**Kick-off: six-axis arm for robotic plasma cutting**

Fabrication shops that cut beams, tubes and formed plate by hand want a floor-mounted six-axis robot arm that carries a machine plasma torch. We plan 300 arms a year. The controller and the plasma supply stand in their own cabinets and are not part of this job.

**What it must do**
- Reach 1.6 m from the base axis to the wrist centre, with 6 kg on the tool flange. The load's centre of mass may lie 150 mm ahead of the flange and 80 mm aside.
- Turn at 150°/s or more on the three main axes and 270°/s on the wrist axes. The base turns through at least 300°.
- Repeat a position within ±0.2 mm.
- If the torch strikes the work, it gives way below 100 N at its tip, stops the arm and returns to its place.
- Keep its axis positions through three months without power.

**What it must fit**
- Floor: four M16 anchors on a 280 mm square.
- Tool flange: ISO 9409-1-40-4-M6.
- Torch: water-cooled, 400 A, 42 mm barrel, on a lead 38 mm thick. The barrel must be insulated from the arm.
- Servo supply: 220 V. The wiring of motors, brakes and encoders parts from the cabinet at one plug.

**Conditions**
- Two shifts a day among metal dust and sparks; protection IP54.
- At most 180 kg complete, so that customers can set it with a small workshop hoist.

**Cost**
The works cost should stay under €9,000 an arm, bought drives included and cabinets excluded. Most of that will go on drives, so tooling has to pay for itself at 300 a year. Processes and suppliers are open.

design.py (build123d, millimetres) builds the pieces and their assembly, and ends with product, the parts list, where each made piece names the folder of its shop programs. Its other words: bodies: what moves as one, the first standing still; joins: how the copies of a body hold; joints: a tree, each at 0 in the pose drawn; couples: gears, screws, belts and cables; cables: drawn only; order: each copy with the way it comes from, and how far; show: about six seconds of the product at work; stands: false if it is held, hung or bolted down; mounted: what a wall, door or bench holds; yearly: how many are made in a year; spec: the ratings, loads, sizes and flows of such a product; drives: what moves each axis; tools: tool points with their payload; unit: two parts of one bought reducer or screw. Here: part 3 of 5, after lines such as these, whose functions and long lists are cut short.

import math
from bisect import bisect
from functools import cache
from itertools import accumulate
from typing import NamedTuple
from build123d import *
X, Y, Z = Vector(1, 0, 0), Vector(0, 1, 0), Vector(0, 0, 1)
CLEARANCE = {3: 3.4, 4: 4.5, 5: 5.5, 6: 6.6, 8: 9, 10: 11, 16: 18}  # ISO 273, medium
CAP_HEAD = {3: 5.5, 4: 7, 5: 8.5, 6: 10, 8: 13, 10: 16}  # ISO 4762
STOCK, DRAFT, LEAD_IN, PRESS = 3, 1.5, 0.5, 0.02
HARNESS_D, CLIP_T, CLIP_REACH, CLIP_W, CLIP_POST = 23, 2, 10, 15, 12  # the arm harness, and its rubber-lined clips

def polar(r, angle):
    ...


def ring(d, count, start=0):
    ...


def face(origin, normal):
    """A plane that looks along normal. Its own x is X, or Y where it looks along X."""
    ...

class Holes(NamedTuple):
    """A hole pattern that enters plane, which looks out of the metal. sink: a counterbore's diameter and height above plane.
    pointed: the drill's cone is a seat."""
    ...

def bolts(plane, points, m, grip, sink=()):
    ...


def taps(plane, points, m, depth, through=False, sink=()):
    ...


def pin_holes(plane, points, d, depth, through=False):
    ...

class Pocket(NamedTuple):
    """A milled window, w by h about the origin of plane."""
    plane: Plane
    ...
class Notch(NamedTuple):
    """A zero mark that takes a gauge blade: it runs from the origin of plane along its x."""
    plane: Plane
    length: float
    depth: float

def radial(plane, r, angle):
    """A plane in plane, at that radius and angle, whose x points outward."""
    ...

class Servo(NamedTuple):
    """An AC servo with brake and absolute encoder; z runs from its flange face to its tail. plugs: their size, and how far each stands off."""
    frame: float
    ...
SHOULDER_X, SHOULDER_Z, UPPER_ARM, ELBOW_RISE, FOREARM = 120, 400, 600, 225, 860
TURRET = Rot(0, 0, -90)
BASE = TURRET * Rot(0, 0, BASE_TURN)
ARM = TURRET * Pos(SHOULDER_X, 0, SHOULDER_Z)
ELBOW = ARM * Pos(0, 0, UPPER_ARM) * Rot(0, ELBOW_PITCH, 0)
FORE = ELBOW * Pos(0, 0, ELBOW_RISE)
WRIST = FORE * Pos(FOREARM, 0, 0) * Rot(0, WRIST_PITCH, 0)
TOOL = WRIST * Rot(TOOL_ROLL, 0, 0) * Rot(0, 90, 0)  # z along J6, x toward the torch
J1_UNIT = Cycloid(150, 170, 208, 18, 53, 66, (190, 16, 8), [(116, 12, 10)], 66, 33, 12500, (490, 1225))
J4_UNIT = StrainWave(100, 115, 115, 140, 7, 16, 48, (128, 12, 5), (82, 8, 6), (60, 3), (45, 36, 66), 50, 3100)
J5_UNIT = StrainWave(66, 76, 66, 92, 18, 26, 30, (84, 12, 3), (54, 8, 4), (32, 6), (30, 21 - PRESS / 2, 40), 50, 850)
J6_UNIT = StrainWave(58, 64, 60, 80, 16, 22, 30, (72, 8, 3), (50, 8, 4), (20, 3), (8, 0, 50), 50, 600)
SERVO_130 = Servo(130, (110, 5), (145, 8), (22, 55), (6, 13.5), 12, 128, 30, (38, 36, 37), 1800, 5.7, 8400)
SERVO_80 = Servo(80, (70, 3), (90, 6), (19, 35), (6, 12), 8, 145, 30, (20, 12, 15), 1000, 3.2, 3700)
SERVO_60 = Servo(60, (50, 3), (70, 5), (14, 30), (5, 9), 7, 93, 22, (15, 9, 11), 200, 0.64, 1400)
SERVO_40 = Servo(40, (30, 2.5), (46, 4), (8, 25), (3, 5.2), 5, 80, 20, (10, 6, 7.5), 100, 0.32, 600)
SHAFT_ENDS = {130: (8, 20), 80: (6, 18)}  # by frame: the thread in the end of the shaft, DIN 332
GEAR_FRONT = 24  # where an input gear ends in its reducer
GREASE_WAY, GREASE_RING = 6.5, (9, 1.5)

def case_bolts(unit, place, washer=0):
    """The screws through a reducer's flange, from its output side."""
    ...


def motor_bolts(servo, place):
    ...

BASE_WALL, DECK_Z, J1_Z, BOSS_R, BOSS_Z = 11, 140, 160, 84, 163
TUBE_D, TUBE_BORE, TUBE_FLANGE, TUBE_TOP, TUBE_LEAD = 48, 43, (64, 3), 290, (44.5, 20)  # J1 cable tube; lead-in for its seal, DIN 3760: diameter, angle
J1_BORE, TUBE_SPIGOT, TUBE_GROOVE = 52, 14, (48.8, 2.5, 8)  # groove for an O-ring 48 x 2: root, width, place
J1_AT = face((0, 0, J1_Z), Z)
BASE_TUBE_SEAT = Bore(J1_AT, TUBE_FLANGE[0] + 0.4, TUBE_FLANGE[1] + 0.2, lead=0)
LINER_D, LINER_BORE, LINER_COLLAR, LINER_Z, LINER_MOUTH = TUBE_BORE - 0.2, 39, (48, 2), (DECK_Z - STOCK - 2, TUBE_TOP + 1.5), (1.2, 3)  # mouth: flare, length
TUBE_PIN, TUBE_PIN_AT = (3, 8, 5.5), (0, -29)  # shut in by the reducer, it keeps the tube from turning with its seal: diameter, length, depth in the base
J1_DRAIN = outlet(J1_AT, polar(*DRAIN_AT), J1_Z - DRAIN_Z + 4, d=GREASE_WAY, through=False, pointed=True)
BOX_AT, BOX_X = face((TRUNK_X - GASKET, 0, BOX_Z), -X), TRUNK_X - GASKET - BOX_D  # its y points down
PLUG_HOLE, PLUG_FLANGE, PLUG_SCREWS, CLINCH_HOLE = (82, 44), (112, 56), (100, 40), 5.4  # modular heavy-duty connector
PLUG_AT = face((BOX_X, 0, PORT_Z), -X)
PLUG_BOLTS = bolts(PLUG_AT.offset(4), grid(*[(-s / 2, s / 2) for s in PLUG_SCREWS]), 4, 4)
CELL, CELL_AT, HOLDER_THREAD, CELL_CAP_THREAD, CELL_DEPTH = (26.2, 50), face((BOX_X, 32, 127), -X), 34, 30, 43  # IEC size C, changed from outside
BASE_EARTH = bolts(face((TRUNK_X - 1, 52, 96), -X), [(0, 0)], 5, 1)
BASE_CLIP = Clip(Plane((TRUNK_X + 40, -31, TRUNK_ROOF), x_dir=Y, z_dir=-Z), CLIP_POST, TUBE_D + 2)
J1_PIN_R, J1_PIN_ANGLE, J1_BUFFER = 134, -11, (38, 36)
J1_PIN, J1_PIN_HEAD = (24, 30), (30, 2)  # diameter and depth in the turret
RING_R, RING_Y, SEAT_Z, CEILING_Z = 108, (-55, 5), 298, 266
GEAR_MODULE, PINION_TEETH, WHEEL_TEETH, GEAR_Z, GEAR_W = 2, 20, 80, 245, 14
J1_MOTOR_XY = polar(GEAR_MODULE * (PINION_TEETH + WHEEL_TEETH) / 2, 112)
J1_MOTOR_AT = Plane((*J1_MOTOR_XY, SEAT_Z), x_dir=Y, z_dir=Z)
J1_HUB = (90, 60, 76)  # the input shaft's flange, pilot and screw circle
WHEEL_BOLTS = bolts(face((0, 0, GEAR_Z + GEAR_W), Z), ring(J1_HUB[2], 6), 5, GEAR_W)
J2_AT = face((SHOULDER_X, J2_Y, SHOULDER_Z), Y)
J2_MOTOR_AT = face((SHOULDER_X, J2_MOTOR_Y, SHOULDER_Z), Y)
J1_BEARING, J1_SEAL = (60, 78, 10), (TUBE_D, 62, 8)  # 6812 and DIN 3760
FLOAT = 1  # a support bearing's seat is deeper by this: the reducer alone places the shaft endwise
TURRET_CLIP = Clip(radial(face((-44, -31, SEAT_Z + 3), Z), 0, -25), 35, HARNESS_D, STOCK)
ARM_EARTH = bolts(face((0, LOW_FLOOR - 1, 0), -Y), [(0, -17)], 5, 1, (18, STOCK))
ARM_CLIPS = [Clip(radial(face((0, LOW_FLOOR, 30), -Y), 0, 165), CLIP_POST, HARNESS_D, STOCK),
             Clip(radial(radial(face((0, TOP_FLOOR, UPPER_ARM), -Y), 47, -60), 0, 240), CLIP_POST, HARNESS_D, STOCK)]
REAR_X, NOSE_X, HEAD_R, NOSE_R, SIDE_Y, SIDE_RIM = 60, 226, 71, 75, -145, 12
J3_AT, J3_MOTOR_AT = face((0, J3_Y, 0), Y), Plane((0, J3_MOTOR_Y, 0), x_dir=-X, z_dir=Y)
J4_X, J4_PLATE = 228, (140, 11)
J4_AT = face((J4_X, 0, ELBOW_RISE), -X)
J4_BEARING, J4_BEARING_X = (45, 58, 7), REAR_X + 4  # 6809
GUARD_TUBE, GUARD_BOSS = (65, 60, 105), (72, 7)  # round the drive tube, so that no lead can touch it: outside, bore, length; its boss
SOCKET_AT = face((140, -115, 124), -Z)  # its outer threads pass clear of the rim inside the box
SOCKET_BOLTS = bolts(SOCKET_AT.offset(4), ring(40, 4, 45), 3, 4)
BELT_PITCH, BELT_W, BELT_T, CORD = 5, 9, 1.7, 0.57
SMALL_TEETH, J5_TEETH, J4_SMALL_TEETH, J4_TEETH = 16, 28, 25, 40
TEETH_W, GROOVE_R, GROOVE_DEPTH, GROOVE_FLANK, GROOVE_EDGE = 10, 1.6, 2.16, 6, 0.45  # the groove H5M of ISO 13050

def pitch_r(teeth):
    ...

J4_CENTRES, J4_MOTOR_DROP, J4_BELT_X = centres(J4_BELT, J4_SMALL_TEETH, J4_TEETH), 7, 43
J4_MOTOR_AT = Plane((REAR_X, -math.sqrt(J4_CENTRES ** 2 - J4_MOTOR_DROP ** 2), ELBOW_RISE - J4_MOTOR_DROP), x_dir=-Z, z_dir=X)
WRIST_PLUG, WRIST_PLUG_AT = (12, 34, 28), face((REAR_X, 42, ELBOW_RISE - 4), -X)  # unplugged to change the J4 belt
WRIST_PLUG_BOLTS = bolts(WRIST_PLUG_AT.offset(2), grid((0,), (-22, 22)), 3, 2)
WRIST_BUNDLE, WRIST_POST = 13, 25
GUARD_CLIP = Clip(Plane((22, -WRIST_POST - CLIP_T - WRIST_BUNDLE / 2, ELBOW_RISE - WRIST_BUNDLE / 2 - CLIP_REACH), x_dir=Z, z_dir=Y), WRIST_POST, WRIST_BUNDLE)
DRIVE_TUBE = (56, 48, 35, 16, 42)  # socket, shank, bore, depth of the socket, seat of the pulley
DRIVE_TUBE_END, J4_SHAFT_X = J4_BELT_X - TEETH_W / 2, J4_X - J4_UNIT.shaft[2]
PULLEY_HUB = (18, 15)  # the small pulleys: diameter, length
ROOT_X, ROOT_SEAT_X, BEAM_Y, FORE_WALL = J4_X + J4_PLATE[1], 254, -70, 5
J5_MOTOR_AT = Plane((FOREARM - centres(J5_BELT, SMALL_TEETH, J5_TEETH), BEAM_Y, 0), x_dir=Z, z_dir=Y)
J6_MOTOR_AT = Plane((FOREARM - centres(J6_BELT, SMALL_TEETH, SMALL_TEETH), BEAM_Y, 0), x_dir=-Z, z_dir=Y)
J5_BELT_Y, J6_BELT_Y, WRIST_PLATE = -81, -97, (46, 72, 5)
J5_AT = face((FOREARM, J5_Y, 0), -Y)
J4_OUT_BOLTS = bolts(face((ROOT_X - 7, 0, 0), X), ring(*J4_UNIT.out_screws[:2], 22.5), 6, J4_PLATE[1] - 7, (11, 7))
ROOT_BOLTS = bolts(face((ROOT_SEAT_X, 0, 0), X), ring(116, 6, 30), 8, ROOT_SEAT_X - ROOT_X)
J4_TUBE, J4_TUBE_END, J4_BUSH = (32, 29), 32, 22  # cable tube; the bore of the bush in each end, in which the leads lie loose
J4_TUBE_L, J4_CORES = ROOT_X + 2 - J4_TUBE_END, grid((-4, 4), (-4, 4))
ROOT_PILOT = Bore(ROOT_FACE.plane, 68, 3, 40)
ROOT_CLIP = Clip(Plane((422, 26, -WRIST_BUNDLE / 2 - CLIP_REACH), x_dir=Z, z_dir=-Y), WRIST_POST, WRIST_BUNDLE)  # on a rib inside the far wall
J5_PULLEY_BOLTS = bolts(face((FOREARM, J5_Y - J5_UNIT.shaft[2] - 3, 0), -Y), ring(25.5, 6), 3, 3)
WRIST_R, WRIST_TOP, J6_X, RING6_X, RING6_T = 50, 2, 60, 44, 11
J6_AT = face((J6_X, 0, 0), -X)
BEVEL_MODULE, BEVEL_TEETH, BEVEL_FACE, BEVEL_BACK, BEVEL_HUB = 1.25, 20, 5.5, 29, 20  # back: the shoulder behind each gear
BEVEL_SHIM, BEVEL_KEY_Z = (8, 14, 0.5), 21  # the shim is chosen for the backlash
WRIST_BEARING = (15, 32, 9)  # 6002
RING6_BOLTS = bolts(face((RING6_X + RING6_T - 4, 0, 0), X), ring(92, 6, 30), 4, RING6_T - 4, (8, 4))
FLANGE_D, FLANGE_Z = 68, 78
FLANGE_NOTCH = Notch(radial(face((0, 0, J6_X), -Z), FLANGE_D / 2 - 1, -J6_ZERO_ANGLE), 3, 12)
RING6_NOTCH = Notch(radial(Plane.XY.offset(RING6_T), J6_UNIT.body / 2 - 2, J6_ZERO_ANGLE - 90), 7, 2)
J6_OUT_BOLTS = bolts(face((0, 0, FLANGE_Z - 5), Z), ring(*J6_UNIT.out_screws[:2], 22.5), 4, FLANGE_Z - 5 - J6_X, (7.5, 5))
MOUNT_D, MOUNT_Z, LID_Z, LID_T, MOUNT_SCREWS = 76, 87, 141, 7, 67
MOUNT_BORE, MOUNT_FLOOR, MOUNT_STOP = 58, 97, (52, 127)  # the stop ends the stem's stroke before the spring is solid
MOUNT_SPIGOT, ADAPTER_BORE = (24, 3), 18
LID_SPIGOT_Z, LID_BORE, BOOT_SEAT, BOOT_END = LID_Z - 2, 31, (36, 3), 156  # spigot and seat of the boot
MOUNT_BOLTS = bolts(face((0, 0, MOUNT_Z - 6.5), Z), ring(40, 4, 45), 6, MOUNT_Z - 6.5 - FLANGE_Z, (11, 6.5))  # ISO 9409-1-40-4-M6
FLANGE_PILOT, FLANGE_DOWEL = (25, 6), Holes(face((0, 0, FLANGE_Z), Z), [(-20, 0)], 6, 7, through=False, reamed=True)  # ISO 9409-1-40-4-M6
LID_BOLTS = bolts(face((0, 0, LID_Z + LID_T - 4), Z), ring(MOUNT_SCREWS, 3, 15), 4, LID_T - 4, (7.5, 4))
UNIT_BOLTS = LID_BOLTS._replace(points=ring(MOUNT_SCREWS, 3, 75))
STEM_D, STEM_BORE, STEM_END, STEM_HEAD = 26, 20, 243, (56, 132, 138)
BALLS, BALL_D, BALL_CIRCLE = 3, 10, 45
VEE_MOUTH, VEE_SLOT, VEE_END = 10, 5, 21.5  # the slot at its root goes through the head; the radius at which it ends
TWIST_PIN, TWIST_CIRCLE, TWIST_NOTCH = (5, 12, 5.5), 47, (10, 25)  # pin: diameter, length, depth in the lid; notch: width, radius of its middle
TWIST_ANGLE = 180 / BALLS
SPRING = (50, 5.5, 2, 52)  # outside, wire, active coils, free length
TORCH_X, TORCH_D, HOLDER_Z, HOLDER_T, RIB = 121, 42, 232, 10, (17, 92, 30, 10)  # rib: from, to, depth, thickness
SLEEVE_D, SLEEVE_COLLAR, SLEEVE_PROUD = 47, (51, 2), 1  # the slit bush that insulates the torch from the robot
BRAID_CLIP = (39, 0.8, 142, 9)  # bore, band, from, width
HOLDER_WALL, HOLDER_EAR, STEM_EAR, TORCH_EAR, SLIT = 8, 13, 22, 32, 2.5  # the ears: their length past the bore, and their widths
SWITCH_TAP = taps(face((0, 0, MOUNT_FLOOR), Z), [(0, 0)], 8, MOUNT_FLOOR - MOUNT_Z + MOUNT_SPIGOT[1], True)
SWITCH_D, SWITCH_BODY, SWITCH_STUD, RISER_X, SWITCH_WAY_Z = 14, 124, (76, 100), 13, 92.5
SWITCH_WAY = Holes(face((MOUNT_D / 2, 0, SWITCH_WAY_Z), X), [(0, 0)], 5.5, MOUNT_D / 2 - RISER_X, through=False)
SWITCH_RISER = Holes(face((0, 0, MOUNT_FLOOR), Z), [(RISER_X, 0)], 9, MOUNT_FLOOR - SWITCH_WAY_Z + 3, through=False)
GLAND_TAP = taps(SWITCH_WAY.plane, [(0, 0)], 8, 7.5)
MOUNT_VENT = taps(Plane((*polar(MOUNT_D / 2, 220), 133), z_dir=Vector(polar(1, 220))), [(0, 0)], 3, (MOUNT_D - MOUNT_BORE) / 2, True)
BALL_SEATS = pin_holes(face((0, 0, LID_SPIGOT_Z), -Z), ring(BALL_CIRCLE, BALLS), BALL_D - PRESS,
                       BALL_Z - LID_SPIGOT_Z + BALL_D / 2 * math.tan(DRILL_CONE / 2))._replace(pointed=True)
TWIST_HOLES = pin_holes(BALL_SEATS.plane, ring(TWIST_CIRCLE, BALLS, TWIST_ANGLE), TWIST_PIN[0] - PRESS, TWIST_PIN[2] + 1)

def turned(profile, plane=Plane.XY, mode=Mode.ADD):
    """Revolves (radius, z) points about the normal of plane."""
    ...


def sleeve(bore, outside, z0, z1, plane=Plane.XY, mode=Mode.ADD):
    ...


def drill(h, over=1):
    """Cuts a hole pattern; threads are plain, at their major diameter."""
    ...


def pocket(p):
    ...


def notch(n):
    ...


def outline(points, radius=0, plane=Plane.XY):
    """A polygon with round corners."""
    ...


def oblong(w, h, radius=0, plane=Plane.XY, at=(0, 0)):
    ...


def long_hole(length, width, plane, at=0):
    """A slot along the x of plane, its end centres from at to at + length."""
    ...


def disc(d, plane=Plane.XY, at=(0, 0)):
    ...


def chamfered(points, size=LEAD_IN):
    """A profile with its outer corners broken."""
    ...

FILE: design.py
def stepped(outside, inside, size=LEAD_IN):
    """A profile from (diameter, from z, to z) steps, outside and inside; no inside steps: solid."""
    out = [(d / 2, z) for d, *ends in outside for z in ends]
    back = [(d / 2, z) for d, *ends in inside or [(0, outside[0][1], outside[-1][2])] for z in ends]
    return chamfered(out + back[::-1], size)


def eased(profile, r, z, size):
    """A profile with the inside corner at the foot of a hub filled, against cracks in the quench."""
    k = profile.index((r, z))
    return profile[:k] + [(r + size * (1 - math.sin(a)), z + size * (1 - math.cos(a))) for a in (0, math.pi / 4, math.pi / 2)] + profile[k + 1:]


def lathe_piece(profile, *patterns, mark=None):
    with BuildPart() as piece:
        turned(profile)
        for holes in patterns:
            drill(holes)
        if mark:
            notch(mark)
    return piece.part


def set_screw(r, z, m, depth, angle=0):
    return taps(Plane((*polar(r, angle), z), z_dir=Vector(polar(1, angle))), [(0, 0)], m, depth, True)


def keyway(servo, z0, z1):
    width, top = servo.key
    extrude(oblong(top + 0.3, width, 0, Plane.XY.offset(z0), ((top + 0.3) / 2, 0)), z1 - z0, mode=Mode.SUBTRACT)


BUFFER_GROOVE, BUFFER_GROOVES = (1.5, 1), [5 + 3.5 * k for k in range(8)]
J1_BUFFER_PROFILE = stepped([(J1_BUFFER[0], 0, J1_BUFFER[1])], [(J1_PIN[0] - 0.3, 0, J1_BUFFER[1])])
J1_PIN_END = J1_BUFFER[1] + J1_PIN_HEAD[1]
J1_PIN_PROFILE = stepped([(J1_PIN[0] - 0.03, -J1_PIN[1], J1_BUFFER[1]), (J1_PIN_HEAD[0], J1_BUFFER[1], J1_PIN_END)], [(CLEARANCE[8], -J1_PIN[1], J1_PIN_END)])
TUBE_Z = J1_Z - BASE_TUBE_SEAT.depth
TUBE_NOSE = round(TUBE_TOP - TUBE_Z - (TUBE_D - TUBE_LEAD[0]) / 2 / math.tan(math.radians(TUBE_LEAD[1])), 1)
J1_TUBE_PROFILE = stepped([(TUBE_FLANGE[0], 0, TUBE_FLANGE[1]), (J1_BORE - 0.1, TUBE_FLANGE[1], TUBE_SPIGOT), (TUBE_D, TUBE_SPIGOT, TUBE_NOSE),
                           (TUBE_LEAD[0], TUBE_TOP - TUBE_Z)], [(TUBE_BORE, 0, TUBE_TOP - TUBE_Z)])
LINER_PROFILE = [(LINER_D / 2, LINER_Z[0]), (LINER_D / 2, TUBE_Z - LINER_COLLAR[1]), (LINER_COLLAR[0] / 2, TUBE_Z - LINER_COLLAR[1]), (LINER_COLLAR[0] / 2, TUBE_Z),
                 (LINER_D / 2, TUBE_Z), (LINER_D / 2, LINER_Z[1] - 0.3), (LINER_D / 2 - 0.3, LINER_Z[1]), (LINER_BORE / 2 + LINER_MOUTH[0], LINER_Z[1]),
                 (LINER_BORE / 2, LINER_Z[1] - LINER_MOUTH[1]), (LINER_BORE / 2, LINER_Z[0] + LINER_MOUTH[1]), (LINER_BORE / 2 + LINER_MOUTH[0], LINER_Z[0])]
TUBE_PIN_HOLE = Holes(face((*TUBE_PIN_AT, 0), -Z), [(0, 0)], TUBE_PIN[0] + 0.3, TUBE_FLANGE[1])
J4_PLATE_PROFILE = stepped([(J4_PLATE[0], 0, J4_PLATE[1]), (ROOT_PILOT.d - 0.04, J4_PLATE[1], J4_PLATE[1] + 2.5)], [(J4_UNIT.pilot[0], 0, J4_PLATE[1] + 2.5)])
COLLAR_L = J4_PLATE[1] - 1  # it ends short of the forearm root, which seats on the output plate alone
COLLAR_PROFILE = stepped([(J4_UNIT.pilot[0] - 0.2, 0, COLLAR_L)], [(J4_TUBE[0] + 0.1, 0, COLLAR_L)])
DRIVE_L = J4_SHAFT_X + DRIVE_TUBE[3] - DRIVE_TUBE_END
DRIVE_SEAT = (J4_BEARING[0] + PRESS, J4_BEARING_X - DRIVE_TUBE_END, J4_BEARING_X + J4_BEARING[2] - DRIVE_TUBE_END)
DRIVE_PROFILE = stepped([(DRIVE_TUBE[4] - 0.03, 0, DRIVE_SEAT[1]), DRIVE_SEAT, (DRIVE_TUBE[1], DRIVE_SEAT[2], DRIVE_L - DRIVE_TUBE[3] - 5),
                         (DRIVE_TUBE[0], DRIVE_L - DRIVE_TUBE[3] - 5, DRIVE_L)],
                        [(DRIVE_TUBE[2], 0, DRIVE_L - DRIVE_TUBE[3]), (J4_UNIT.shaft[0] + 0.02, DRIVE_L - DRIVE_TUBE[3], DRIVE_L)])
DRIVE_SCREWS = [set_screw(DRIVE_TUBE[0] / 2, DRIVE_L - 8, 5, 6, a) for a in (0, 90)]
# The 6801 is pressed into J5's hollow shaft by a mandrel with a stop collar. The cross shaft slides in it on a g6 journal, as far from its shoulder as from its pulley
SUPPORT_Z, SUPPORT_W, SUPPORT_JOURNAL = 70, 5, 11.99
PULLEY_SHOULDER = SUPPORT_Z + SUPPORT_W + FLOAT
SHAFT_STEPS = [(7.98, 10, BEVEL_BACK), (WRIST_BEARING[0] + PRESS / 2, BEVEL_BACK, 38), (18, 38, 44), (14.5, 44, SUPPORT_Z - FLOAT),
               (SUPPORT_JOURNAL, SUPPORT_Z - FLOAT, PULLEY_SHOULDER), (7.98, PULLEY_SHOULDER, 101.5)]
SHAFT_KEY, SHAFT_TAP = (3, 12, 1.8, 84), taps(face((0, 0, SHAFT_STEPS[-1][2]), Z), [(0, 0)], 4, 8)  # key: width, length, depth, middle; DIN 6885
SHAFT_PROFILE = stepped(SHAFT_STEPS, [], 0.3)
PULLEY_KEY_AT, MITRE_KEY_AT, J6_KEY_AT = (Plane((4 - SHAFT_KEY[2], 0, z), x_dir=Z, z_dir=X) for z in (SHAFT_KEY[3], BEVEL_KEY_Z, J6_X - BEVEL_KEY_Z))
RING6_PROFILE = stepped([(102, 0, RING6_T)], [(J6_UNIT.flange + 1, 0, 4), (J6_UNIT.body + 0.6, 4, RING6_T)])
FLANGE_PROFILE = stepped([(FLANGE_D, J6_X, FLANGE_Z)], [(J6_UNIT.pilot[0], J6_X, FLANGE_Z - FLANGE_PILOT[1]), (FLANGE_PILOT[0], FLANGE_Z - FLANGE_PILOT[1], FLANGE_Z)])
ADAPTER_SEAT_Z = MOUNT_Z - MOUNT_SPIGOT[1] - 0.5
ADAPTER_PROFILE = stepped([(FLANGE_PILOT[0] - 0.04, FLANGE_Z - 5, FLANGE_Z), (MOUNT_D, FLANGE_Z, MOUNT_Z)],
                          [(ADAPTER_BORE, FLANGE_Z - 5, ADAPTER_SEAT_Z), (MOUNT_SPIGOT[0], ADAPTER_SEAT_Z, MOUNT_Z)])
ADAPTER_DOWEL = pin_holes(face((0, 0, MOUNT_Z), Z), FLANGE_DOWEL.points, FLANGE_DOWEL.d - PRESS, MOUNT_Z - FLANGE_Z, True)
MOUNT_PROFILE = stepped([(MOUNT_SPIGOT[0] - 0.04, MOUNT_Z - MOUNT_SPIGOT[1], MOUNT_Z), (MOUNT_D, MOUNT_Z, LID_Z)],
                        [(0, MOUNT_Z - MOUNT_SPIGOT[1], MOUNT_FLOOR), (MOUNT_STOP[0], MOUNT_FLOOR, MOUNT_STOP[1]), (MOUNT_BORE, MOUNT_STOP[1], LID_Z)])
MOUNT_DOWEL = pin_holes(face((0, 0, MOUNT_Z), -Z), FLANGE_DOWEL.points, FLANGE_DOWEL.d + PRESS, 6)
BOOT_Z = LID_Z + LID_T - BOOT_SEAT[1]
LID_PROFILE = stepped([(MOUNT_BORE - 0.06, LID_SPIGOT_Z, LID_Z), (MOUNT_D, LID_Z, LID_Z + LID_T)],
                      [(LID_BORE, LID_SPIGOT_Z, BOOT_Z), (BOOT_SEAT[0], BOOT_Z, LID_Z + LID_T)])
SLEEVE_PROFILE = stepped([(SLEEVE_COLLAR[0], HOLDER_Z - SLEEVE_COLLAR[1], HOLDER_Z), (SLEEVE_D, HOLDER_Z, HOLDER_Z + HOLDER_T + SLEEVE_PROUD)],
                         [(TORCH_D, HOLDER_Z - SLEEVE_COLLAR[1], HOLDER_Z + HOLDER_T + SLEEVE_PROUD)], 0.3)
STEM_COLLAR = (STEM_D + 3, STEM_HEAD[2], LID_Z)
STEM_PROFILE = stepped([STEM_HEAD, STEM_COLLAR, (STEM_D, STEM_COLLAR[2], STEM_END)], [(0, STEM_HEAD[1], STEM_END - 70), (STEM_BORE, STEM_END - 70, STEM_END)])
STEM_PROFILE = eased(STEM_PROFILE, STEM_COLLAR[0] / 2, STEM_HEAD[2], 1.5)


def make_j1_stop_pin():
    return lathe_piece(J1_PIN_PROFILE)


def make_j1_buffer():
    with BuildPart() as buffer:
        turned(J1_BUFFER_PROFILE)
        for z in BUFFER_GROOVES:
            sleeve(J1_BUFFER[0] - 2 * BUFFER_GROOVE[1], J1_BUFFER[0] + 2, z, z + BUFFER_GROOVE[0], mode=Mode.SUBTRACT)
    return buffer.part


def make_j1_cable_tube():
    root, width, z = TUBE_GROOVE
    with BuildPart() as tube:
        turned(J1_TUBE_PROFILE)
        sleeve(root, J1_BORE + 2, z, z + width, mode=Mode.SUBTRACT)
        drill(TUBE_PIN_HOLE)
    return tube.part


def make_j1_tube_liner():
    return lathe_piece(LINER_PROFILE)


J4_PLATE_FRAME = face((J4_X, 0, 0), X)
J4_PLATE_TAPS = ROOT_BOLTS.taps(J4_PLATE[1], through=True).within(J4_PLATE_FRAME)
J4_PLATE_NOTCH = Notch(radial(Plane.XY.offset(J4_PLATE[1]), J4_PLATE[0] / 2 - 1, 180), 3, J4_PLATE[1] + 0.3)  # in line with the housing's at J4 = 0


def make_j4_output_plate():
    return lathe_piece(J4_PLATE_PROFILE, J4_OUT_BOLTS.within(J4_PLATE_FRAME), J4_PLATE_TAPS, mark=J4_PLATE_NOTCH)


def make_j4_tube_collar():  # glued to its tube in a jig, and into the output plate with its back on the reducer's pilot, which holds the tube on the axis
    return lathe_piece(COLLAR_PROFILE)


def make_j4_cable_tube():
    with BuildPart() as tube:
        sleeve(J4_TUBE[1], J4_TUBE[0], 0, J4_TUBE_L)
    return tube.part


def make_j4_guard_tube():
    outside, inside, length = GUARD_TUBE
    with BuildPart() as tube:
        sleeve(inside, outside, 0, length)
    return tube.part


def make_j4_drive_tube():
    return lathe_piece(DRIVE_PROFILE, *DRIVE_SCREWS)


def key_seat(plane):
    width, length, depth, _ = SHAFT_KEY
    extrude(long_hole(length - width, width, plane, (width - length) / 2), depth + 1, dir=plane.z_dir, mode=Mode.SUBTRACT)


def make_j6_cross_shaft():
    with BuildPart() as shaft:
        turned(SHAFT_PROFILE)
        drill(SHAFT_TAP)
        key_seat(PULLEY_KEY_AT)
        key_seat(MITRE_KEY_AT)
    return shaft.part


RING6_AT = face((RING6_X, 0, 0), X)
FLANGE_TAPS = MOUNT_BOLTS.taps(FLANGE_Z - J6_X, through=True)
UNIT_HOLES = bolts(face((0, 0, LID_Z), Z), UNIT_BOLTS.points, 4, LID_Z - MOUNT_Z)
ADAPTER_TAPS = UNIT_HOLES.taps(MOUNT_Z - FLANGE_Z, through=True)
LID_TAPS = LID_BOLTS.taps(21.5, 2)._replace(sink=(CLEARANCE[4], 2))  # the lid screws are long enough to draw the spring in and to let it out


def make_flange_ring():
    return lathe_piece(RING6_PROFILE, RING6_BOLTS.within(RING6_AT), mark=RING6_NOTCH)


def make_tool_flange():
    return lathe_piece(FLANGE_PROFILE, J6_OUT_BOLTS, FLANGE_TAPS, FLANGE_DOWEL, mark=FLANGE_NOTCH)


def make_mount_adapter():
    return lathe_piece(ADAPTER_PROFILE, MOUNT_BOLTS, ADAPTER_DOWEL, ADAPTER_TAPS)

def make_mount_housing():
    return lathe_piece(MOUNT_PROFILE, UNIT_HOLES, MOUNT_DOWEL, LID_TAPS, SWITCH_TAP, GLAND_TAP, SWITCH_WAY, SWITCH_RISER, MOUNT_VENT)


def make_mount_lid():
    return lathe_piece(LID_PROFILE, LID_BOLTS, UNIT_BOLTS, BALL_SEATS, TWIST_HOLES)


def make_stem():
    (width, middle), (d, back, front) = TWIST_NOTCH, STEM_HEAD
    flank = (VEE_MOUTH - VEE_SLOT) / 2
    with BuildPart() as stem:
        turned(STEM_PROFILE)
        with BuildSketch(Plane.XY.offset(back)):
            with PolarLocations(middle + width / 2, BALLS, TWIST_ANGLE):
                SlotCenterToCenter(width, width)
            with PolarLocations(VEE_END + d / 4, BALLS):
                SlotCenterToCenter(d / 2, VEE_SLOT)
        extrude(amount=front - back, mode=Mode.SUBTRACT)
        with BuildSketch(Plane.XY.offset(front - flank)):
            with PolarLocations(VEE_END + d / 4, BALLS):
                SlotCenterToCenter(d / 2, VEE_SLOT)
        extrude(amount=flank + 0.2, taper=-45, mode=Mode.SUBTRACT)
    return stem.part


def make_torch_sleeve():
    with BuildPart() as bush:
        turned(SLEEVE_PROFILE)
        extrude(oblong(SLEEVE_D / 2, SLIT, 0, Plane.XY.offset(HOLDER_Z), (SLEEVE_D / 2, 0)), 2 * HOLDER_T, both=True, mode=Mode.SUBTRACT)
    return bush.part


def make_mount_spring():
    with BuildPart() as spring:
        sleeve(SPRING[0] - 2 * SPRING[1], SPRING[0], 0, STEM_HEAD[1] - MOUNT_FLOOR)
    return spring.part


# ================================================================ gears and pulleys
BACKLASH = 0.1


def gear_outline(module, teeth, backlash=BACKLASH):
    """Involute teeth, 20 degrees; a tooth stands on +x."""
    pitch, alpha = module * teeth / 2, math.radians(20)
    base, tip, root = pitch * math.cos(alpha), pitch + module, pitch - 1.25 * module
    involute = lambda r: math.tan(a := math.acos(min(base / r, 1))) - a
    half = lambda r: math.degrees((math.pi * module - backlash * 2) / 4 / pitch + involute(pitch) - involute(r))
    start = max(base, root)
    radii, edges = [start, (start + tip) / 2, tip], []
    for k in range(teeth):
        at = 360 * k / teeth
        rising, falling = [polar(r, at - half(r)) for r in radii], [polar(r, at + half(r)) for r in radii[::-1]]
        foot, heel, following = polar(root, at - half(start)), polar(root, at + half(start)), polar(root, at + 360 / teeth - half(start))
        edges += [Edge.make_three_point_arc(*rising), Edge.make_line(rising[-1], falling[0]), Edge.make_three_point_arc(*falling), Edge.make_line(heel, following)]
        edges += [Edge.make_line(foot, rising[0]), Edge.make_line(falling[-1], heel)] if start > root else []
    return Face(Wire(edges))


PINION_W, PINION_HUB = GEAR_W + 4, (34, 36)
PINION_PROFILE = stepped([(GEAR_MODULE * (PINION_TEETH + 2), 0, PINION_W), (PINION_HUB[0], PINION_W, PINION_HUB[1])], [(SERVO_130.shaft[0], 0, PINION_HUB[1])])
PINION_PROFILE = eased(PINION_PROFILE, PINION_HUB[0] / 2, PINION_W, 0.5)
PINION_SCREW = set_screw(PINION_HUB[0] / 2, 28, 5, 6.5, 90)
WHEEL_PILOT, WHEEL_SEAT = 7, (CEILING_Z - GEAR_Z, CEILING_Z - GEAR_Z + J1_BEARING[2])
WHEEL_PROFILE = stepped([(GEAR_MODULE * (WHEEL_TEETH + 2), 0, GEAR_W), (65, GEAR_W, WHEEL_SEAT[0]), (J1_BEARING[0] + PRESS, *WHEEL_SEAT)],
                        [(J1_HUB[1], 0, WHEEL_PILOT), (J1_BORE, WHEEL_PILOT, WHEEL_SEAT[1])])
WHEEL_PROFILE = eased(WHEEL_PROFILE, 65 / 2, GEAR_W, 1)


def toothed(teeth, width):
    """Cuts the gaps of a spur gear from z = 0."""
    extrude(disc(GEAR_MODULE * (teeth + 4)) - gear_outline(GEAR_MODULE, teeth), width, dir=Z, mode=Mode.SUBTRACT)


def make_j1_pinion():
    with BuildPart() as pinion:
        turned(PINION_PROFILE)
        toothed(PINION_TEETH, PINION_W)
        keyway(SERVO_130, 0, PINION_HUB[1])
        drill(PINION_SCREW)
    return pinion.part


def make_j1_wheel():
    with BuildPart() as wheel:
        turned(WHEEL_PROFILE)
        toothed(WHEEL_TEETH, GEAR_W)
        drill(WHEEL_BOLTS.within(Pos(0, 0, GEAR_Z)))
    return wheel.part


def tip_d(teeth):
    return round(2 * (pitch_r(teeth) - CORD), 2)


class Pulley(NamedTuple):
    """Teeth from z = 0, then a flange, then the hub's (diameter, to z) steps."""
    teeth: int
    hub: list
    inside: list
    servo: Servo = None
    screws: list = ()
    width: float = TEETH_W
    flange: float = 1

    @property
    def profile(self):
        ends = [self.width + self.flange] + [z for _, z in self.hub]
        steps = [(tip_d(self.teeth), 0, self.width), (round(tip_d(self.teeth) + 4.5), self.width, ends[0]), *[(d, a, b) for (d, b), a in zip(self.hub, ends)]]
        return stepped(steps, self.inside, 0.3)


SMALL_L = TEETH_W + 1 + PULLEY_HUB[1]
SMALL_PULLEY = Pulley(SMALL_TEETH, [(PULLEY_HUB[0], SMALL_L - 1), (14.5, SMALL_L)], [(8, 0, SMALL_L)], SERVO_40, [set_screw(PULLEY_HUB[0] / 2, 16, 3, 4)])
# The J5 motor stands inside the J6 belt's loop, so its pulley has no hub, and its set screw lies under a groove.
J5_SMALL_PULLEY = Pulley(SMALL_TEETH, [], [(8, 0, TEETH_W + 4)], SERVO_40, [set_screw(tip_d(SMALL_TEETH) / 2, TEETH_W / 2, 3, 7)], flange=4)
J4_SMALL_PULLEY = Pulley(J4_SMALL_TEETH, [(28, 20)], [(14, 0, 20)], SERVO_60, [set_screw(14, 15.5, 4, 5)])
J4_PULLEY = Pulley(J4_TEETH, [(58, 21), (49, DRIVE_SEAT[1])], [(DRIVE_TUBE[4], 0, DRIVE_SEAT[1])], None, [set_screw(29, 16, 5, 8.5, a) for a in (0, 90)])
J5_PULLEY = Pulley(J5_TEETH, [], [(20, 0, 3), (J5_UNIT.shaft[0] + 0.02, 3, 12)], None, [J5_PULLEY_BOLTS._replace(plane=face((0, 0, 0), -Z))], 11)


def pulley_outline(teeth):
    """Round-bottomed grooves with sloping flanks and rounded edges; one lies on +x."""
    tip, edges = tip_d(teeth) / 2, []
    centre, flank = X * (tip - GROOVE_DEPTH + GROOVE_R), Vector(polar(1, GROOVE_FLANK))
    across = Z.cross(flank)
    line = centre + across * (GROOVE_R + GROOVE_EDGE)
    corner = line + flank * (math.sqrt((tip - GROOVE_EDGE) ** 2 - line.dot(across) ** 2) - line.dot(flank))
    crown = corner.normalized()
    side = [centre + across * GROOVE_R, corner - across * GROOVE_EDGE, corner + (crown - across).normalized() * GROOVE_EDGE, crown * tip]
    for k in range(teeth):
        at = lambda p, more=0: p.rotate(Axis.Z, 360 * (k + more) / teeth)
        a, b, c, e = (at(Vector(p.X, -p.Y)) for p in side)
        f, g, h, i = map(at, side)
        edges += [Edge.make_three_point_arc(e, c, b), Edge.make_line(b, a), Edge.make_three_point_arc(a, at(centre - X * GROOVE_R), f), Edge.make_line(f, g),
                  Edge.make_three_point_arc(g, h, i), Edge.make_three_point_arc(i, at(X * tip, 0.5), at(Vector(side[3].X, -side[3].Y), 1))]
    return Face(Wire(edges))


def pulley(p):
    with BuildPart() as wheel:
        turned(p.profile)
        extrude(disc(tip_d(p.teeth) + 1) - pulley_outline(p.teeth), p.width, dir=Z, mode=Mode.SUBTRACT)
        if p.servo:
            keyway(p.servo, 0, p.inside[-1][2])
        for holes in p.screws:
            drill(holes)
    return wheel.part


def make_small_pulley():
    return pulley(SMALL_PULLEY)


def make_j4_motor_pulley():
    return pulley(J4_SMALL_PULLEY)


def make_j4_pulley():
    return pulley(J4_PULLEY)


def make_j5_motor_pulley():
    return pulley(J5_SMALL_PULLEY)


def make_j5_pulley():
    return pulley(J5_PULLEY)


# ================================================================ bought units
@cache
def make_ring(bore, outside, width, z=0):
    """Bearings, seals, washers and other plain rings."""
    with BuildPart() as piece:
        sleeve(bore, outside, z, z + width)
    return piece.part


def make_bearing_ring(bore, outside, width, inner):
    land, a, b = round((outside - bore) / 3, 1), 0.3 * width, 0.7 * width
    with BuildPart() as piece:
        if inner:
            sleeve(bore, bore + land, 0, width)
            sleeve(bore + 1, outside - land / 2 - 0.1, a, b)
        else:
            sleeve(outside - land, outside, 0, width)
            sleeve(0, outside - land / 2, a - 0.05, b + 0.05, mode=Mode.SUBTRACT)
    return piece.part


@cache
def make_o_ring(bore, cord):
    with BuildPart() as piece:
        Torus((bore + cord) / 2, cord / 2)
    return piece.part


def hex_socket(m, top, depth, across):
    extrude(outline(ring(across / math.cos(math.pi / 6), 6), plane=Plane.XY.offset(top)), -depth, mode=Mode.SUBTRACT)


@cache
def make_cap_screw(m, length):
    r, tip = CAP_HEAD[m] / 2, min(0.12 * m, 0.6)
    with BuildPart() as screw:
        turned([(0, -length), (m / 2 - tip, -length), (m / 2, tip - length), (m / 2, 0), (r, 0), (r, 0.9 * m), (r - 0.08 * m, m), (0, m)])
        hex_socket(m, m, 0.55 * m, {3: 2.5, 4: 3, 5: 4, 6: 5, 8: 6, 10: 8}[m])
    return screw.part


@cache
def make_set_screw(m, length):
    tip = min(0.12 * m, 0.6)
    with BuildPart() as screw:
        turned([(0, -length), (m / 2 - tip, -length), (m / 2, tip - length), (m / 2, 0), (0, 0)])
        hex_socket(m, 0, min(0.49 * m, 0.5 * length), m / 2)
    return screw.part


POSTS = {3: (5.5, 6), 4: (7, 8), 6: (10, 8)}  # by thread: across flats, length of the stud


@cache
def make_post(m, length):
    """A hexagon spacer with a stud below and a thread above."""
    across, stud_length = POSTS[m]
    with BuildPart() as post:
        extrude(outline(ring(across / math.cos(math.pi / 6), 6)), length)
        sleeve(0, m, -stud_length, 0)
        sleeve(0, m, length - post_thread(m, length), length, mode=Mode.SUBTRACT)
    return post.part


@cache
def make_clip_pillar():
    """A hexagon spacer, threaded through."""
    with BuildPart() as post:
        extrude(outline(ring(POSTS[6][0] / math.cos(math.pi / 6), 6)), WRIST_POST)
        sleeve(0, 6, 0, WRIST_POST, mode=Mode.SUBTRACT)
    return post.part


def post_thread(m, length):
    return min(2.5 * m, length - 1.5)


@cache
def make_clip(d):
    """Its tab lies on z = 0, and its loop toward +x."""
    middle = d / 2 + CLIP_REACH
    with BuildPart() as clip:
        extrude(long_hole(middle - CLIP_W / 2, CLIP_W - 1, Plane.XY), CLIP_T)
        sleeve(d, d + 2 * CLIP_T + 0.2, -CLIP_W / 2, CLIP_W / 2, face((middle, 0, CLIP_T + d / 2), Y))
        sleeve(0, 6.4, 0, CLIP_T, mode=Mode.SUBTRACT)
    return clip.part


def make_earth_lug():
    with BuildPart() as lug:
        sleeve(5.3, 10, 0, 1)
        extrude(oblong(4.5, 4, 0, at=(6.25, 0)), 1)
    return lug.part


@cache
def make_dowel(d, length):
    return lathe_piece(stepped([(d, 0, length)], [], d / 10))


def make_thin_nut():
    with BuildPart() as nut:
        extrude(outline(ring(15, 6)), 4)
        turned([(4, 0), (6.5, 0), (7.5, 0.8), (7.5, 3.2), (6.5, 4), (4, 4)], mode=Mode.INTERSECT)
    return nut.part


def make_ball():
    with BuildPart() as ball:
        Sphere(BALL_D / 2)
    return ball.part


def make_anchor_stud():
    return lathe_piece(stepped([(16, -64, 0)], [], 0.6))


def make_anchor_nut():
    with BuildPart() as nut:
        extrude(outline(ring(27.7, 6)), 14.8)
        turned([(8, 0), (12, 0), (14, 1.5), (14, 13.3), (12, 14.8), (8, 14.8)], mode=Mode.INTERSECT)
    return nut.part


def make_eye_bolt():  # DIN 580 M10
    with BuildPart() as eye:
        turned([(0, -17), (5, -17), (5, 0), (12.5, 0), (12.5, 3), (8, 8), (0, 8)])
        add(Solid.make_torus(17.5, 5, Plane.XZ.shift_origin((0, 0, 23))))
    return eye.part


def make_clinch_nut():
    return lathe_piece([(2, -0.9), (2.7, -0.9), (2.7, 0), (3.95, 0), (3.95, 2), (2, 2)])


def make_key():
    width, length, *_ = SHAFT_KEY
    with BuildPart() as key:
        with BuildSketch():
            SlotOverall(length, width)
        extrude(amount=width)
    return key.part


def make_base_connector():
    with BuildPart() as plug:
        extrude(oblong(*PLUG_FLANGE, 5), 4)
        extrude(oblong(PLUG_HOLE[0] + 4, PLUG_HOLE[1] + 2, 5), 28)
        extrude(oblong(PLUG_HOLE[0] - 1, PLUG_HOLE[1] - 1, 3), -14)
        pocket(Pocket(Plane.XY.offset(28), PLUG_HOLE[0] - 4, PLUG_HOLE[1] - 6, 3, 10))
        for x in range(-30, 31, 15):
            extrude(oblong(14, 34, 2, Plane.XY.offset(18), (x, 0)), 7)
        drill(PLUG_BOLTS.within(PLUG_AT))
    return plug.part


def make_elbow_socket():
    with BuildPart() as plug:
        sleeve(0, 48, 0, 4)
        turned([(0, -12), (14.8, -12), (14.8, 0), (16, 0), (16, 12), (14, 16), (0, 16)])
        sleeve(0, HARNESS_D, -12, 16, mode=Mode.SUBTRACT)
        drill(SOCKET_BOLTS.within(SOCKET_AT))
    return plug.part


def make_wrist_plug():
    width, height, length = WRIST_PLUG
    with BuildPart() as plug:
        extrude(oblong(width, height + 18, 2), 2)
        extrude(oblong(width, height, 3.5, Plane.XY.offset(-12)), length + 12)
        drill(WRIST_PLUG_BOLTS.within(WRIST_PLUG_AT))
    return plug.part


def make_cell_holder():
    return lathe_piece(stepped([(HOLDER_THREAD, -CELL_DEPTH - 3, 0), (44, 0, 8)],
                               [(0, -CELL_DEPTH - 3, -CELL_DEPTH), (CELL[0] + 0.6, -CELL_DEPTH, 0), (CELL_CAP_THREAD, 0, 8)], 0.3))


def make_cell_holder_nut():
    with BuildPart() as nut:
        extrude(outline(ring(44, 8)), 5)
        sleeve(0, HOLDER_THREAD, 0, 5, mode=Mode.SUBTRACT)
    return nut.part


def make_cell_cap():
    top = CELL[1] - CELL_DEPTH
    return lathe_piece(stepped([(CELL_CAP_THREAD, 1, 8), (38, 8, 17)], [(CELL[0] + 0.6, 1, top), (0, top, 17)], 0.3))


def make_cell():
    return lathe_piece(stepped([(CELL[0], 0, CELL[1] - 1.5), (7, CELL[1] - 1.5, CELL[1])], [], 0.3))


def make_collision_switch():
    with BuildPart() as switch:
        turned(stepped([(8, *SWITCH_STUD), (SWITCH_D, SWITCH_STUD[1], SWITCH_BODY), (5, SWITCH_BODY, STEM_HEAD[1])], []))
        extrude(oblong(10, 1.2, 0, Plane.XY.offset(SWITCH_STUD[0])), 2, mode=Mode.SUBTRACT)
    return switch.part


def make_stem_boot():
    """Its rim is pressed into the lid, its lip grips the stem, and the fold between them lets the stem tilt."""
    rim, top, lip = BOOT_SEAT[0] / 2 + 0.2, LID_Z + LID_T, STEM_D / 2 - 0.5
    return lathe_piece([(rim - 2, BOOT_Z), (rim, BOOT_Z), (rim, top), (rim - 0.5, top + 2), (lip + 2, BOOT_END - 3), (lip + 1.5, BOOT_END), (lip, BOOT_END),
                        (lip, BOOT_END - 3), (rim - 2, top + 1)])


def make_gland():
    with BuildPart() as gland:
        extrude(outline(ring(12.7, 6)), 3)
        turned([(0, -6), (4, -6), (4, 3), (5.5, 3), (5.5, 11), (3.5, 14), (0, 14)])
        sleeve(0, 5.1, -6, 14, mode=Mode.SUBTRACT)
    return gland.part


def make_belt(a, b, distance):
    """A toothed belt, drawn by its back, round pulleys of a and b teeth along x."""
    def loop(grow):
        ra, rb = tip_d(a) / 2 + grow, tip_d(b) / 2 + grow
        turn = 90 + math.degrees(math.asin((rb - ra) / distance))
        p = [polar(ra, turn), polar(ra, -turn), Vector(polar(rb, -turn)) + X * distance, Vector(polar(rb, turn)) + X * distance]
        return Face(Wire([Edge.make_three_point_arc(p[0], (-ra, 0), p[1]), Edge.make_line(p[1], p[2]), Edge.make_three_point_arc(p[2], (distance + rb, 0), p[3]),
                          Edge.make_line(p[3], p[0])]))
    with BuildPart() as belt:
        extrude(loop(BELT_T) - loop(0.02), BELT_W / 2, dir=Z, both=True)
    return belt.part


BEVEL_SCREW, BEVEL_END = set_screw(BEVEL_HUB / 2, 23, 4, 5), BEVEL_BACK - BEVEL_SHIM[2]


def make_mitre_gear():
    """Its apex is the origin, its hub toward +z."""
    r, m = BEVEL_MODULE * BEVEL_TEETH / 2, BEVEL_MODULE
    slant, k = math.sqrt(0.5), 1 - BEVEL_FACE * math.sqrt(0.5) / r
    flank = [(-1.4, 0.93), (-0.5, 0.85), (0, 0.72), (0.5, 0.53), (0.95, 0.28)]  # height over the pitch cone and half thickness, in modules
    heel = [Vector(r + h * m * slant, s * w * m, r - h * m * slant) for s, side in ((-1, flank), (1, flank[::-1])) for h, w in side]
    root = (r - 1.25 * m * slant, r + 1.25 * m * slant)
    with BuildPart() as gear:
        turned([(4, root[1] * k), (root[0] * k, root[1] * k), root, (BEVEL_HUB / 2, root[1] + 1.5), (BEVEL_HUB / 2, BEVEL_END), (4, BEVEL_END)])
        tooth = Solid.make_loft([Wire.make_polygon([p * f for p in heel]) for f in (k + 0.01, 0.99)], True)
        add([Rot(0, 0, 360 * n / BEVEL_TEETH) * tooth for n in range(BEVEL_TEETH)])
        keyway(SERVO_40, 0, BEVEL_END)
        drill(BEVEL_SCREW)
    return gear.part


# ---------------------------------------------------------------- servos: housing, winding, rotor, two bearings, brake, encoder
STATOR_GROOVES, BRAKE_FROM = (5, 54), 0.72  # two grooves along each side: width, spacing; the brake's seam, as a share of the length


def plug_spots(s):
    """Where the power and the encoder lead leave their plugs, toward -x."""
    size, power, encoder = s.plugs
    return [(-0.65 * size, s.frame / 2 + power, 0.4 * s.length), (-0.65 * size, 0.39 * s.frame + encoder, s.length + s.cap / 2)]


def motor_plug(s, spot, foot):
    x, y, z = spot
    size = s.plugs[0]
    sleeve(0, min(0.85 * size, s.cap - 2), foot - 1, y, face((0, 0, z), Y))
    extrude(oblong(size, size * 0.8, size * 0.25, Plane((x, y, z), x_dir=Z, z_dir=X)), -2 * x - 0.15 * size)


@cache
def make_motor_housing(i):
    s = SERVOS[i]
    a, length, (d, m), r = s.frame, s.length, s.screws, s.shaft[0] / 2
    with BuildPart() as housing:
        with BuildSketch():
            Rectangle(a, a)
            Circle(0.64 * a + 1, mode=Mode.INTERSECT)
        extrude(amount=s.flange)
        with BuildSketch(Plane.XY.offset(s.flange)):
            Rectangle(a, a)
            corner = d / math.sqrt(8) - CAP_HEAD[m] / 2 - 1
            with GridLocations(2 * corner + a, 2 * corner + a, 2, 2):
                RectangleRounded(a, a, CAP_HEAD[m] / 2, mode=Mode.SUBTRACT)
        extrude(amount=length - s.flange)
        if s is SERVO_130:
            with BuildSketch(Plane.XY.offset(s.flange + 6)):
                with PolarLocations(a / 2, 4):
                    with GridLocations(0, STATOR_GROOVES[1], 1, 2):
                        Circle(STATOR_GROOVES[0] / 2)
            extrude(amount=length, mode=Mode.SUBTRACT)
            for z in (s.flange + 5, BRAKE_FROM * length):
                extrude((oblong(2 * a, 2 * a) - oblong(a - 2, a - 2)).moved(Pos(0, 0, z)), 1, dir=Z, mode=Mode.SUBTRACT)
        sleeve(0, s.spigot[0] - 0.03, -s.spigot[1], 0)
        motor_plug(s, plug_spots(s)[0], a / 2)
        turned([(0, -9), (r + 0.1, -9), (r + 0.1, 0.04 * length), (2 * r, 0.04 * length), (2 * r, 0.12 * length), (0.4 * a, 0.12 * length), (0.4 * a, 0.62 * length),
                (2 * r, 0.62 * length), (2 * r, 0.7 * length), (0.4 * a, 0.7 * length), (0.4 * a, length), (0, length)], mode=Mode.SUBTRACT)
        drill(motor_bolts(s, Plane.XY))
    return housing.part


def shaft_taps(s):
    return [taps(face((0, 0, -s.shaft[1]), -Z), [(0, 0)], *SHAFT_ENDS[s.frame])] if s.frame in SHAFT_ENDS else []


@cache
def make_motor_rotor(i):
    s = SERVOS[i]
    r, length, (width, top) = s.shaft[0] / 2 - 0.01, s.length, s.key
    with BuildPart() as rotor:
        turned([(0, -s.shaft[1]), (r - 0.5, -s.shaft[1]), (r, 0.5 - s.shaft[1]), (r, 0.12 * length + 0.05), (r + 1.5, 0.12 * length + 0.05), (r + 1.5, 0.16 * length),
                (0.24 * s.frame, 0.16 * length),
                (0.24 * s.frame, 0.58 * length), (r + 1.5, 0.58 * length), (r + 1.5, 0.62 * length - 0.05), (r, 0.62 * length - 0.05), (r, length + s.cap / 2),
                (0, length + s.cap / 2)])
        extrude(oblong(top, width - 0.03, 0, Plane.XY.offset(1 - s.shaft[1]), (top / 2, 0)), s.shaft[1] - 8)
        for holes in shaft_taps(s):
            drill(holes._replace(tapped=False))
    return rotor.part


@cache
def make_motor_encoder(i):
    s = SERVOS[i]
    with BuildPart() as cap:
        extrude(oblong(0.78 * s.frame, 0.78 * s.frame, 0.16 * s.frame, Plane.XY.offset(s.length)), s.cap)
        chamfer(cap.edges().group_by(Axis.Z)[-1], 0.05 * s.frame)
        motor_plug(s, plug_spots(s)[1], 0.39 * s.frame)
        sleeve(0, s.shaft[0] + 0.4, s.length, s.length + s.cap / 2 + 1, mode=Mode.SUBTRACT)
    return cap.part


def make_motor_winding(i):
    s = SERVOS[i]
    return make_ring(0.5 * s.frame, 0.8 * s.frame, 0.46 * s.length, 0.14 * s.length)


def make_motor_brake(i):
    s = SERVOS[i]
    return make_ring(s.shaft[0] + 0.4, 0.8 * s.frame, 0.26 * s.length, BRAKE_FROM * s.length)


def motor_bearings(i, places):
    s = SERVOS[i]
    return [place * Pos(0, 0, z * s.length) * make_ring(s.shaft[0] + 0.04, 2 * s.shaft[0], 0.08 * s.length) for place in places for z in (0.04, 0.62)]


SERVOS = {s.frame: s for s in (SERVO_130, SERVO_80, SERVO_60, SERVO_40)}


# ---------------------------------------------------------------- cycloidal reducers: case, carrier, two discs, two main bearings, seal, input gear
def ring_groove(d, z):
    """For an O-ring of 2 mm cord on a spigot."""
    sleeve(d - 3.2, d + 2, z - 1.35, z + 1.35, mode=Mode.SUBTRACT)


def posts(u):
    """The carrier's three posts and three cranks: diameter and places."""
    circle = (u.out - 12 + u.shaft) / 2
    return (u.out - 12 - u.shaft) / 2 - 10, ring(circle, 6, 30)


def make_cycloid_case(u):
    with BuildPart() as case:
        turned(stepped([(u.body, 4, u.front), (u.flange, u.front, u.rear), (u.body - 0.03, u.rear, u.length)], [(u.out + 8, 4, u.length)]))
        ring_groove(u.body, u.rear + 4)
        drill(case_bolts(u, Plane.XY))
    return case.part


def output_taps(u):
    return [taps(face((0, 0, 0), -Z), ring(d, n), m, 17) for d, n, m in u.out_screws]


def make_cycloid_carrier(u):
    """Used grease leaves by its output face: J1 beside the bore, the others through the middle."""
    (post, places), hollow = posts(u), u is J1_UNIT
    middle = [(J1_BORE, 0, 22)] if hollow else [(GREASE_WAY, 0, 14), (18, 14, 22)]
    with BuildPart() as carrier:
        turned(stepped([(u.out - 0.03, 0, 9.95), (u.out - 12, 9.95, 22)], middle))
        turned(stepped([(u.out - 12, 44, u.length - 3.95), (u.out, u.length - 3.95, u.length - 1)], [(u.shaft + (0.1 if hollow else 3), 44, u.length - 1)]))
        for x, y in places:
            sleeve(0, post, 21, 45, Plane((x, y, 0)))
        for holes in output_taps(u):
            drill(holes._replace(tapped=False))
        if hollow:
            drill(Holes(Plane.XY.offset(22), J1_DRAIN.points, GREASE_WAY, 22))
    return carrier.part


def make_cycloid_disc(u):
    post, places = posts(u)
    with BuildPart() as piece:
        sleeve(u.shaft + 3, u.out + 6, 0, 10.5)
        drill(Holes(Plane.XY.offset(10.5), places, post, 10.5))
        if u is J1_UNIT:
            drill(Holes(Plane.XY.offset(10.5), J1_DRAIN.points, GREASE_WAY, 10.5))
    return piece.part


def make_input_gear(u, s, motor_z):
    """The reducer's input gear, bored and keyed for the motor; a bolt draws its floor against the end of the shaft."""
    floor, end = motor_z - s.shaft[1], motor_z - s.spigot[1] - 2
    with BuildPart() as gear:
        turned(stepped([(u.shaft, GEAR_FRONT, end)], [(CLEARANCE[SHAFT_ENDS[s.frame][0]], GEAR_FRONT, floor), (s.shaft[0], floor, end)]))
        keyway(s, floor, end)
    return gear.part


WHEEL_TAPS = WHEEL_BOLTS.taps(13).within(J1_AT)


def make_j1_input():
    top = GEAR_Z - J1_Z
    return lathe_piece(stepped([(J1_UNIT.shaft, 22.1, J1_UNIT.length), (J1_HUB[0], J1_UNIT.length, top), (J1_HUB[1] - 0.03, top, top + 6)],
                               [(J1_BORE, 22.1, top + 6)]), WHEEL_TAPS._replace(tapped=False))


def cycloid_bearings(u, place):
    return [place * Pos(0, 0, z) * make_ring(u.out - 11.9, u.out + 8, 11) for z in (10, u.length - 15)]


def cycloid_discs(u, place):
    piece = make_cycloid_disc(u)
    return [place * Pos(0, 0, z) * piece for z in (22.25, 33.25)]


def make_cycloid_seal(u):
    return make_ring(u.out - 1, u.out + 8, 5.5, 4)


# ---------------------------------------------------------------- strain-wave units: case with circular spline, output with flexspline, wave generator, crossed-roller bearing
def wave_sizes(u):
    """The thickness of the output flange, and the radius of the flexspline."""
    return 2 * u.out_screws[2] + 4, min(u.spigot, u.out) / 2 - 5


J6_COLLAR = 12  # the shoulder of the J6 input shaft, on which its mitre gear stands


def make_wave_case(u):
    (thick, cup), neck = wave_sizes(u), J6_COLLAR if u is J6_UNIT else u.shaft[0]
    with BuildPart() as case:
        turned(stepped([(u.body, 3, u.front), (u.flange, u.front, u.rear), (u.spigot - 0.03, u.rear, u.length)],
                       [(u.out + 0.4, 3, thick + 0.3), (2 * cup + 0.4, thick + 0.3, u.length - 3), (neck + 0.1, u.length - 3, u.length)], 0.3))
        sleeve(u.out, u.out + 3, 5, thick - 1, mode=Mode.SUBTRACT)
        if u.length - u.rear > 6:
            ring_groove(u.spigot, u.rear + 3.5)
        drill(case_bolts(u, Plane.XY))
    return case.part


def wave_taps(u):
    d, n, m = u.out_screws
    return taps(face((0, 0, 0), -Z), ring(d, n, 180 / n), m, 2 * m + 1)


def make_wave_output(u):
    thick, cup = wave_sizes(u)
    bore = [(u.shaft[0] + 0.1, -u.pilot[1], thick)] if u.shaft[1] else [(0, -u.pilot[1], 5), (u.shaft[0] + 0.1, 5, thick)]
    with BuildPart() as output:
        turned(stepped([(u.pilot[0] - 0.03, -u.pilot[1], 0), (u.out, 0, thick), (2 * cup, thick, u.length - 3.5)], [*bore, (2 * cup - 2, thick, u.length - 3.5)], 0.2))
        sleeve(u.out - 2.6, u.out + 2, 4.95, thick - 0.95, mode=Mode.SUBTRACT)
        drill(wave_taps(u)._replace(tapped=False))
    return output.part


def make_wave_bearing(u):
    return make_ring(u.out - 2.5, u.out + 3, wave_sizes(u)[0] - 6, 5)


J5_SHAFT_TAPS = taps(face((0, 0, J5_UNIT.shaft[2]), Z), J5_PULLEY_BOLTS.points, 3, 7)


def make_wave_generator(u):
    (thick, cup), (d, bore, end) = wave_sizes(u), u.shaft
    steps = [(d - 0.02, 5.1, thick + 0.1), (d + 6, thick + 0.1, u.length - 12), (2 * cup - 2.2, u.length - 12, u.length - 3.1), (d - 0.02, u.length - 3.1, end)]
    with BuildPart() as generator:
        turned(stepped(steps, [(bore, 5.1, end)], 0.3))
        if u is J5_UNIT:
            drill(J5_SHAFT_TAPS._replace(tapped=False))
        if u is J6_UNIT:
            sleeve(0, J6_COLLAR, u.length - 4, J6_X - BEVEL_BACK)
            key_seat(J6_KEY_AT)
    return generator.part


# ---------------------------------------------------------------- water-cooled machine torch; z as on the tool
def make_torch_body():
    with BuildPart() as torch:
        turned([(2.5, 138), (18.5, 138), (19.5, 140), (19.5, 160), (TORCH_D / 2, 160), (TORCH_D / 2, 303), (24, 305), (24, 320), (22, 320), (22, 359),
                (23.5, 359), (23.5, 366), (21.5, 367), (21.5, 387), (18, 387), (18, 399), (9, 399), (9, 391), (2.5, 391)])
        with BuildSketch(Plane.XY.offset(303)):
            with PolarLocations(25.4, 24):
                Circle(2)
        extrude(amount=17, mode=Mode.SUBTRACT)
    return torch.part


def make_braid_clip():
    """It holds the lead's earthed braid on the torch's barrel."""
    inside, band, z, width = BRAID_CLIP
    with BuildPart() as clip:
        sleeve(inside, inside + 2 * band, z, z + width)
        extrude(oblong(6, 14, 2, Plane.XY.offset(z), (inside / 2 + 3.2, 0)), width)
        sleeve(0, 6, 0, 11, face((inside / 2 + 4, 0, z + width / 2), Y))
    return clip.part


def make_torch_ferrule():
    return make_ring(39, TORCH_D - 0.1, 8, 152)


def make_torch_nut():
    with BuildPart() as nut:
        turned([(22, 320), (25, 320), (26, 321), (26, 327), (25.2, 328), (26, 329), (26, 350), (25.2, 351), (26, 352), (26, 358), (25, 359), (22, 359)])
        with BuildSketch(Plane.XY.offset(330)):
            with PolarLocations(27, 24):
                Circle(2)
        extrude(amount=19, mode=Mode.SUBTRACT)
    return nut.part


def make_torch_cap():
    return lathe_piece([(18, 387), (22, 387), (22, 392), (21.3, 392.5), (22, 393), (22, 405), (21.3, 405.5), (22, 406), (22, 413), (10, 431), (7, 431), (18, 411)])


def make_torch_nozzle():
    return lathe_piece([(9, 399), (12, 399), (12, 415), (7, 425), (7, 431), (10, 431), (6, 439), (2, 439), (2, 429), (9, 413)])


def make_torch_electrode():
    return lathe_piece([(2.5, 391), (9, 391), (9, 398), (4.5, 398), (4.5, 413), (2, 420), (0, 420), (0, 411), (2.5, 411)],
                       Holes(face((4.5, 0, 404), X), [(0, 0)], 4.5, 9))


# ================================================================ where things stand
def put(frame, plane):
    return frame * plane.location

J1, J2, J3 = put(TURRET, J1_AT), put(TURRET, J2_AT), put(ELBOW, J3_AT)
J4, J5, J6 = put(ELBOW, J4_AT), put(FORE, J5_AT), put(WRIST, J6_AT)
M1, M2, M3 = put(TURRET, J1_MOTOR_AT), put(TURRET, J2_MOTOR_AT), put(ELBOW, J3_MOTOR_AT)
M4, M5, M6 = put(ELBOW, J4_MOTOR_AT), put(FORE, J5_MOTOR_AT), put(FORE, J6_MOTOR_AT)
FLIP = Rot(180, 0, 0)
PINION = M1 * Pos(0, 0, -SERVO_130.shaft[1])
MESH_ANGLE = math.degrees(math.atan2(J1_MOTOR_XY[1], J1_MOTOR_XY[0]))
WHEEL_TURN = Rot(0, 0, MESH_ANGLE + (MESH_ANGLE + 90) % (360 / PINION_TEETH) * PINION_TEETH / WHEEL_TEETH + 180 / WHEEL_TEETH)
DRIVE = put(ELBOW, face((DRIVE_TUBE_END, 0, ELBOW_RISE), X))
J4_BEARING_AT = put(ELBOW, face((J4_BEARING_X, 0, ELBOW_RISE), X))
J4_SMALL = M4 * Pos(0, 0, J4_BELT_X + TEETH_W / 2 - REAR_X) * FLIP
J5_SMALL = M5 * Pos(0, 0, J5_BELT_Y + TEETH_W / 2 - BEAM_Y) * FLIP
J6_SMALL = M6 * Pos(0, 0, J6_BELT_Y - TEETH_W / 2 - BEAM_Y)
CROSS = put(WRIST, face((0, 0, 0), -Y)) * Rot(0, 0, 180 / BEVEL_TEETH)
CROSS_END = CROSS * Pos(0, 0, TEETH_W / 2 - J6_BELT_Y)
MITRES = [CROSS, put(WRIST, face((0, 0, 0), X))]
TORCH = TOOL * Pos(TORCH_X, 0, 0)
BOX, CELL_HOLDER = put(BASE, BOX_AT), put(BASE, CELL_AT)
EARTH_LUGS = [frame * holes.seats[0] * Pos(0, 0, -1) * Rot(0, 0, 180) for frame, holes in ((BASE, BASE_EARTH), (ARM, ARM_EARTH))]
CLIPS = [(BASE, BASE_CLIP), (TURRET, TURRET_CLIP), (ARM, ARM_CLIPS[0]), (ARM, ARM_CLIPS[1])]
WRIST_CLIPS = [(ELBOW, GUARD_CLIP), (FORE, ROOT_CLIP)]
BUNDLE = BASE * Plane(BASE_CLIP.loop.position, x_dir=-Z, z_dir=X).location


def placed(frame, *patterns):
    return [frame * seat for holes in patterns for seat in holes.seats]


def tightened(frame, patterns, tip, length):
    """Set screws, their tips on that radius."""
    return [frame * h.plane.location * Pos(0, 0, tip + length - math.hypot(h.plane.origin.X, h.plane.origin.Y)) for h in patterns]
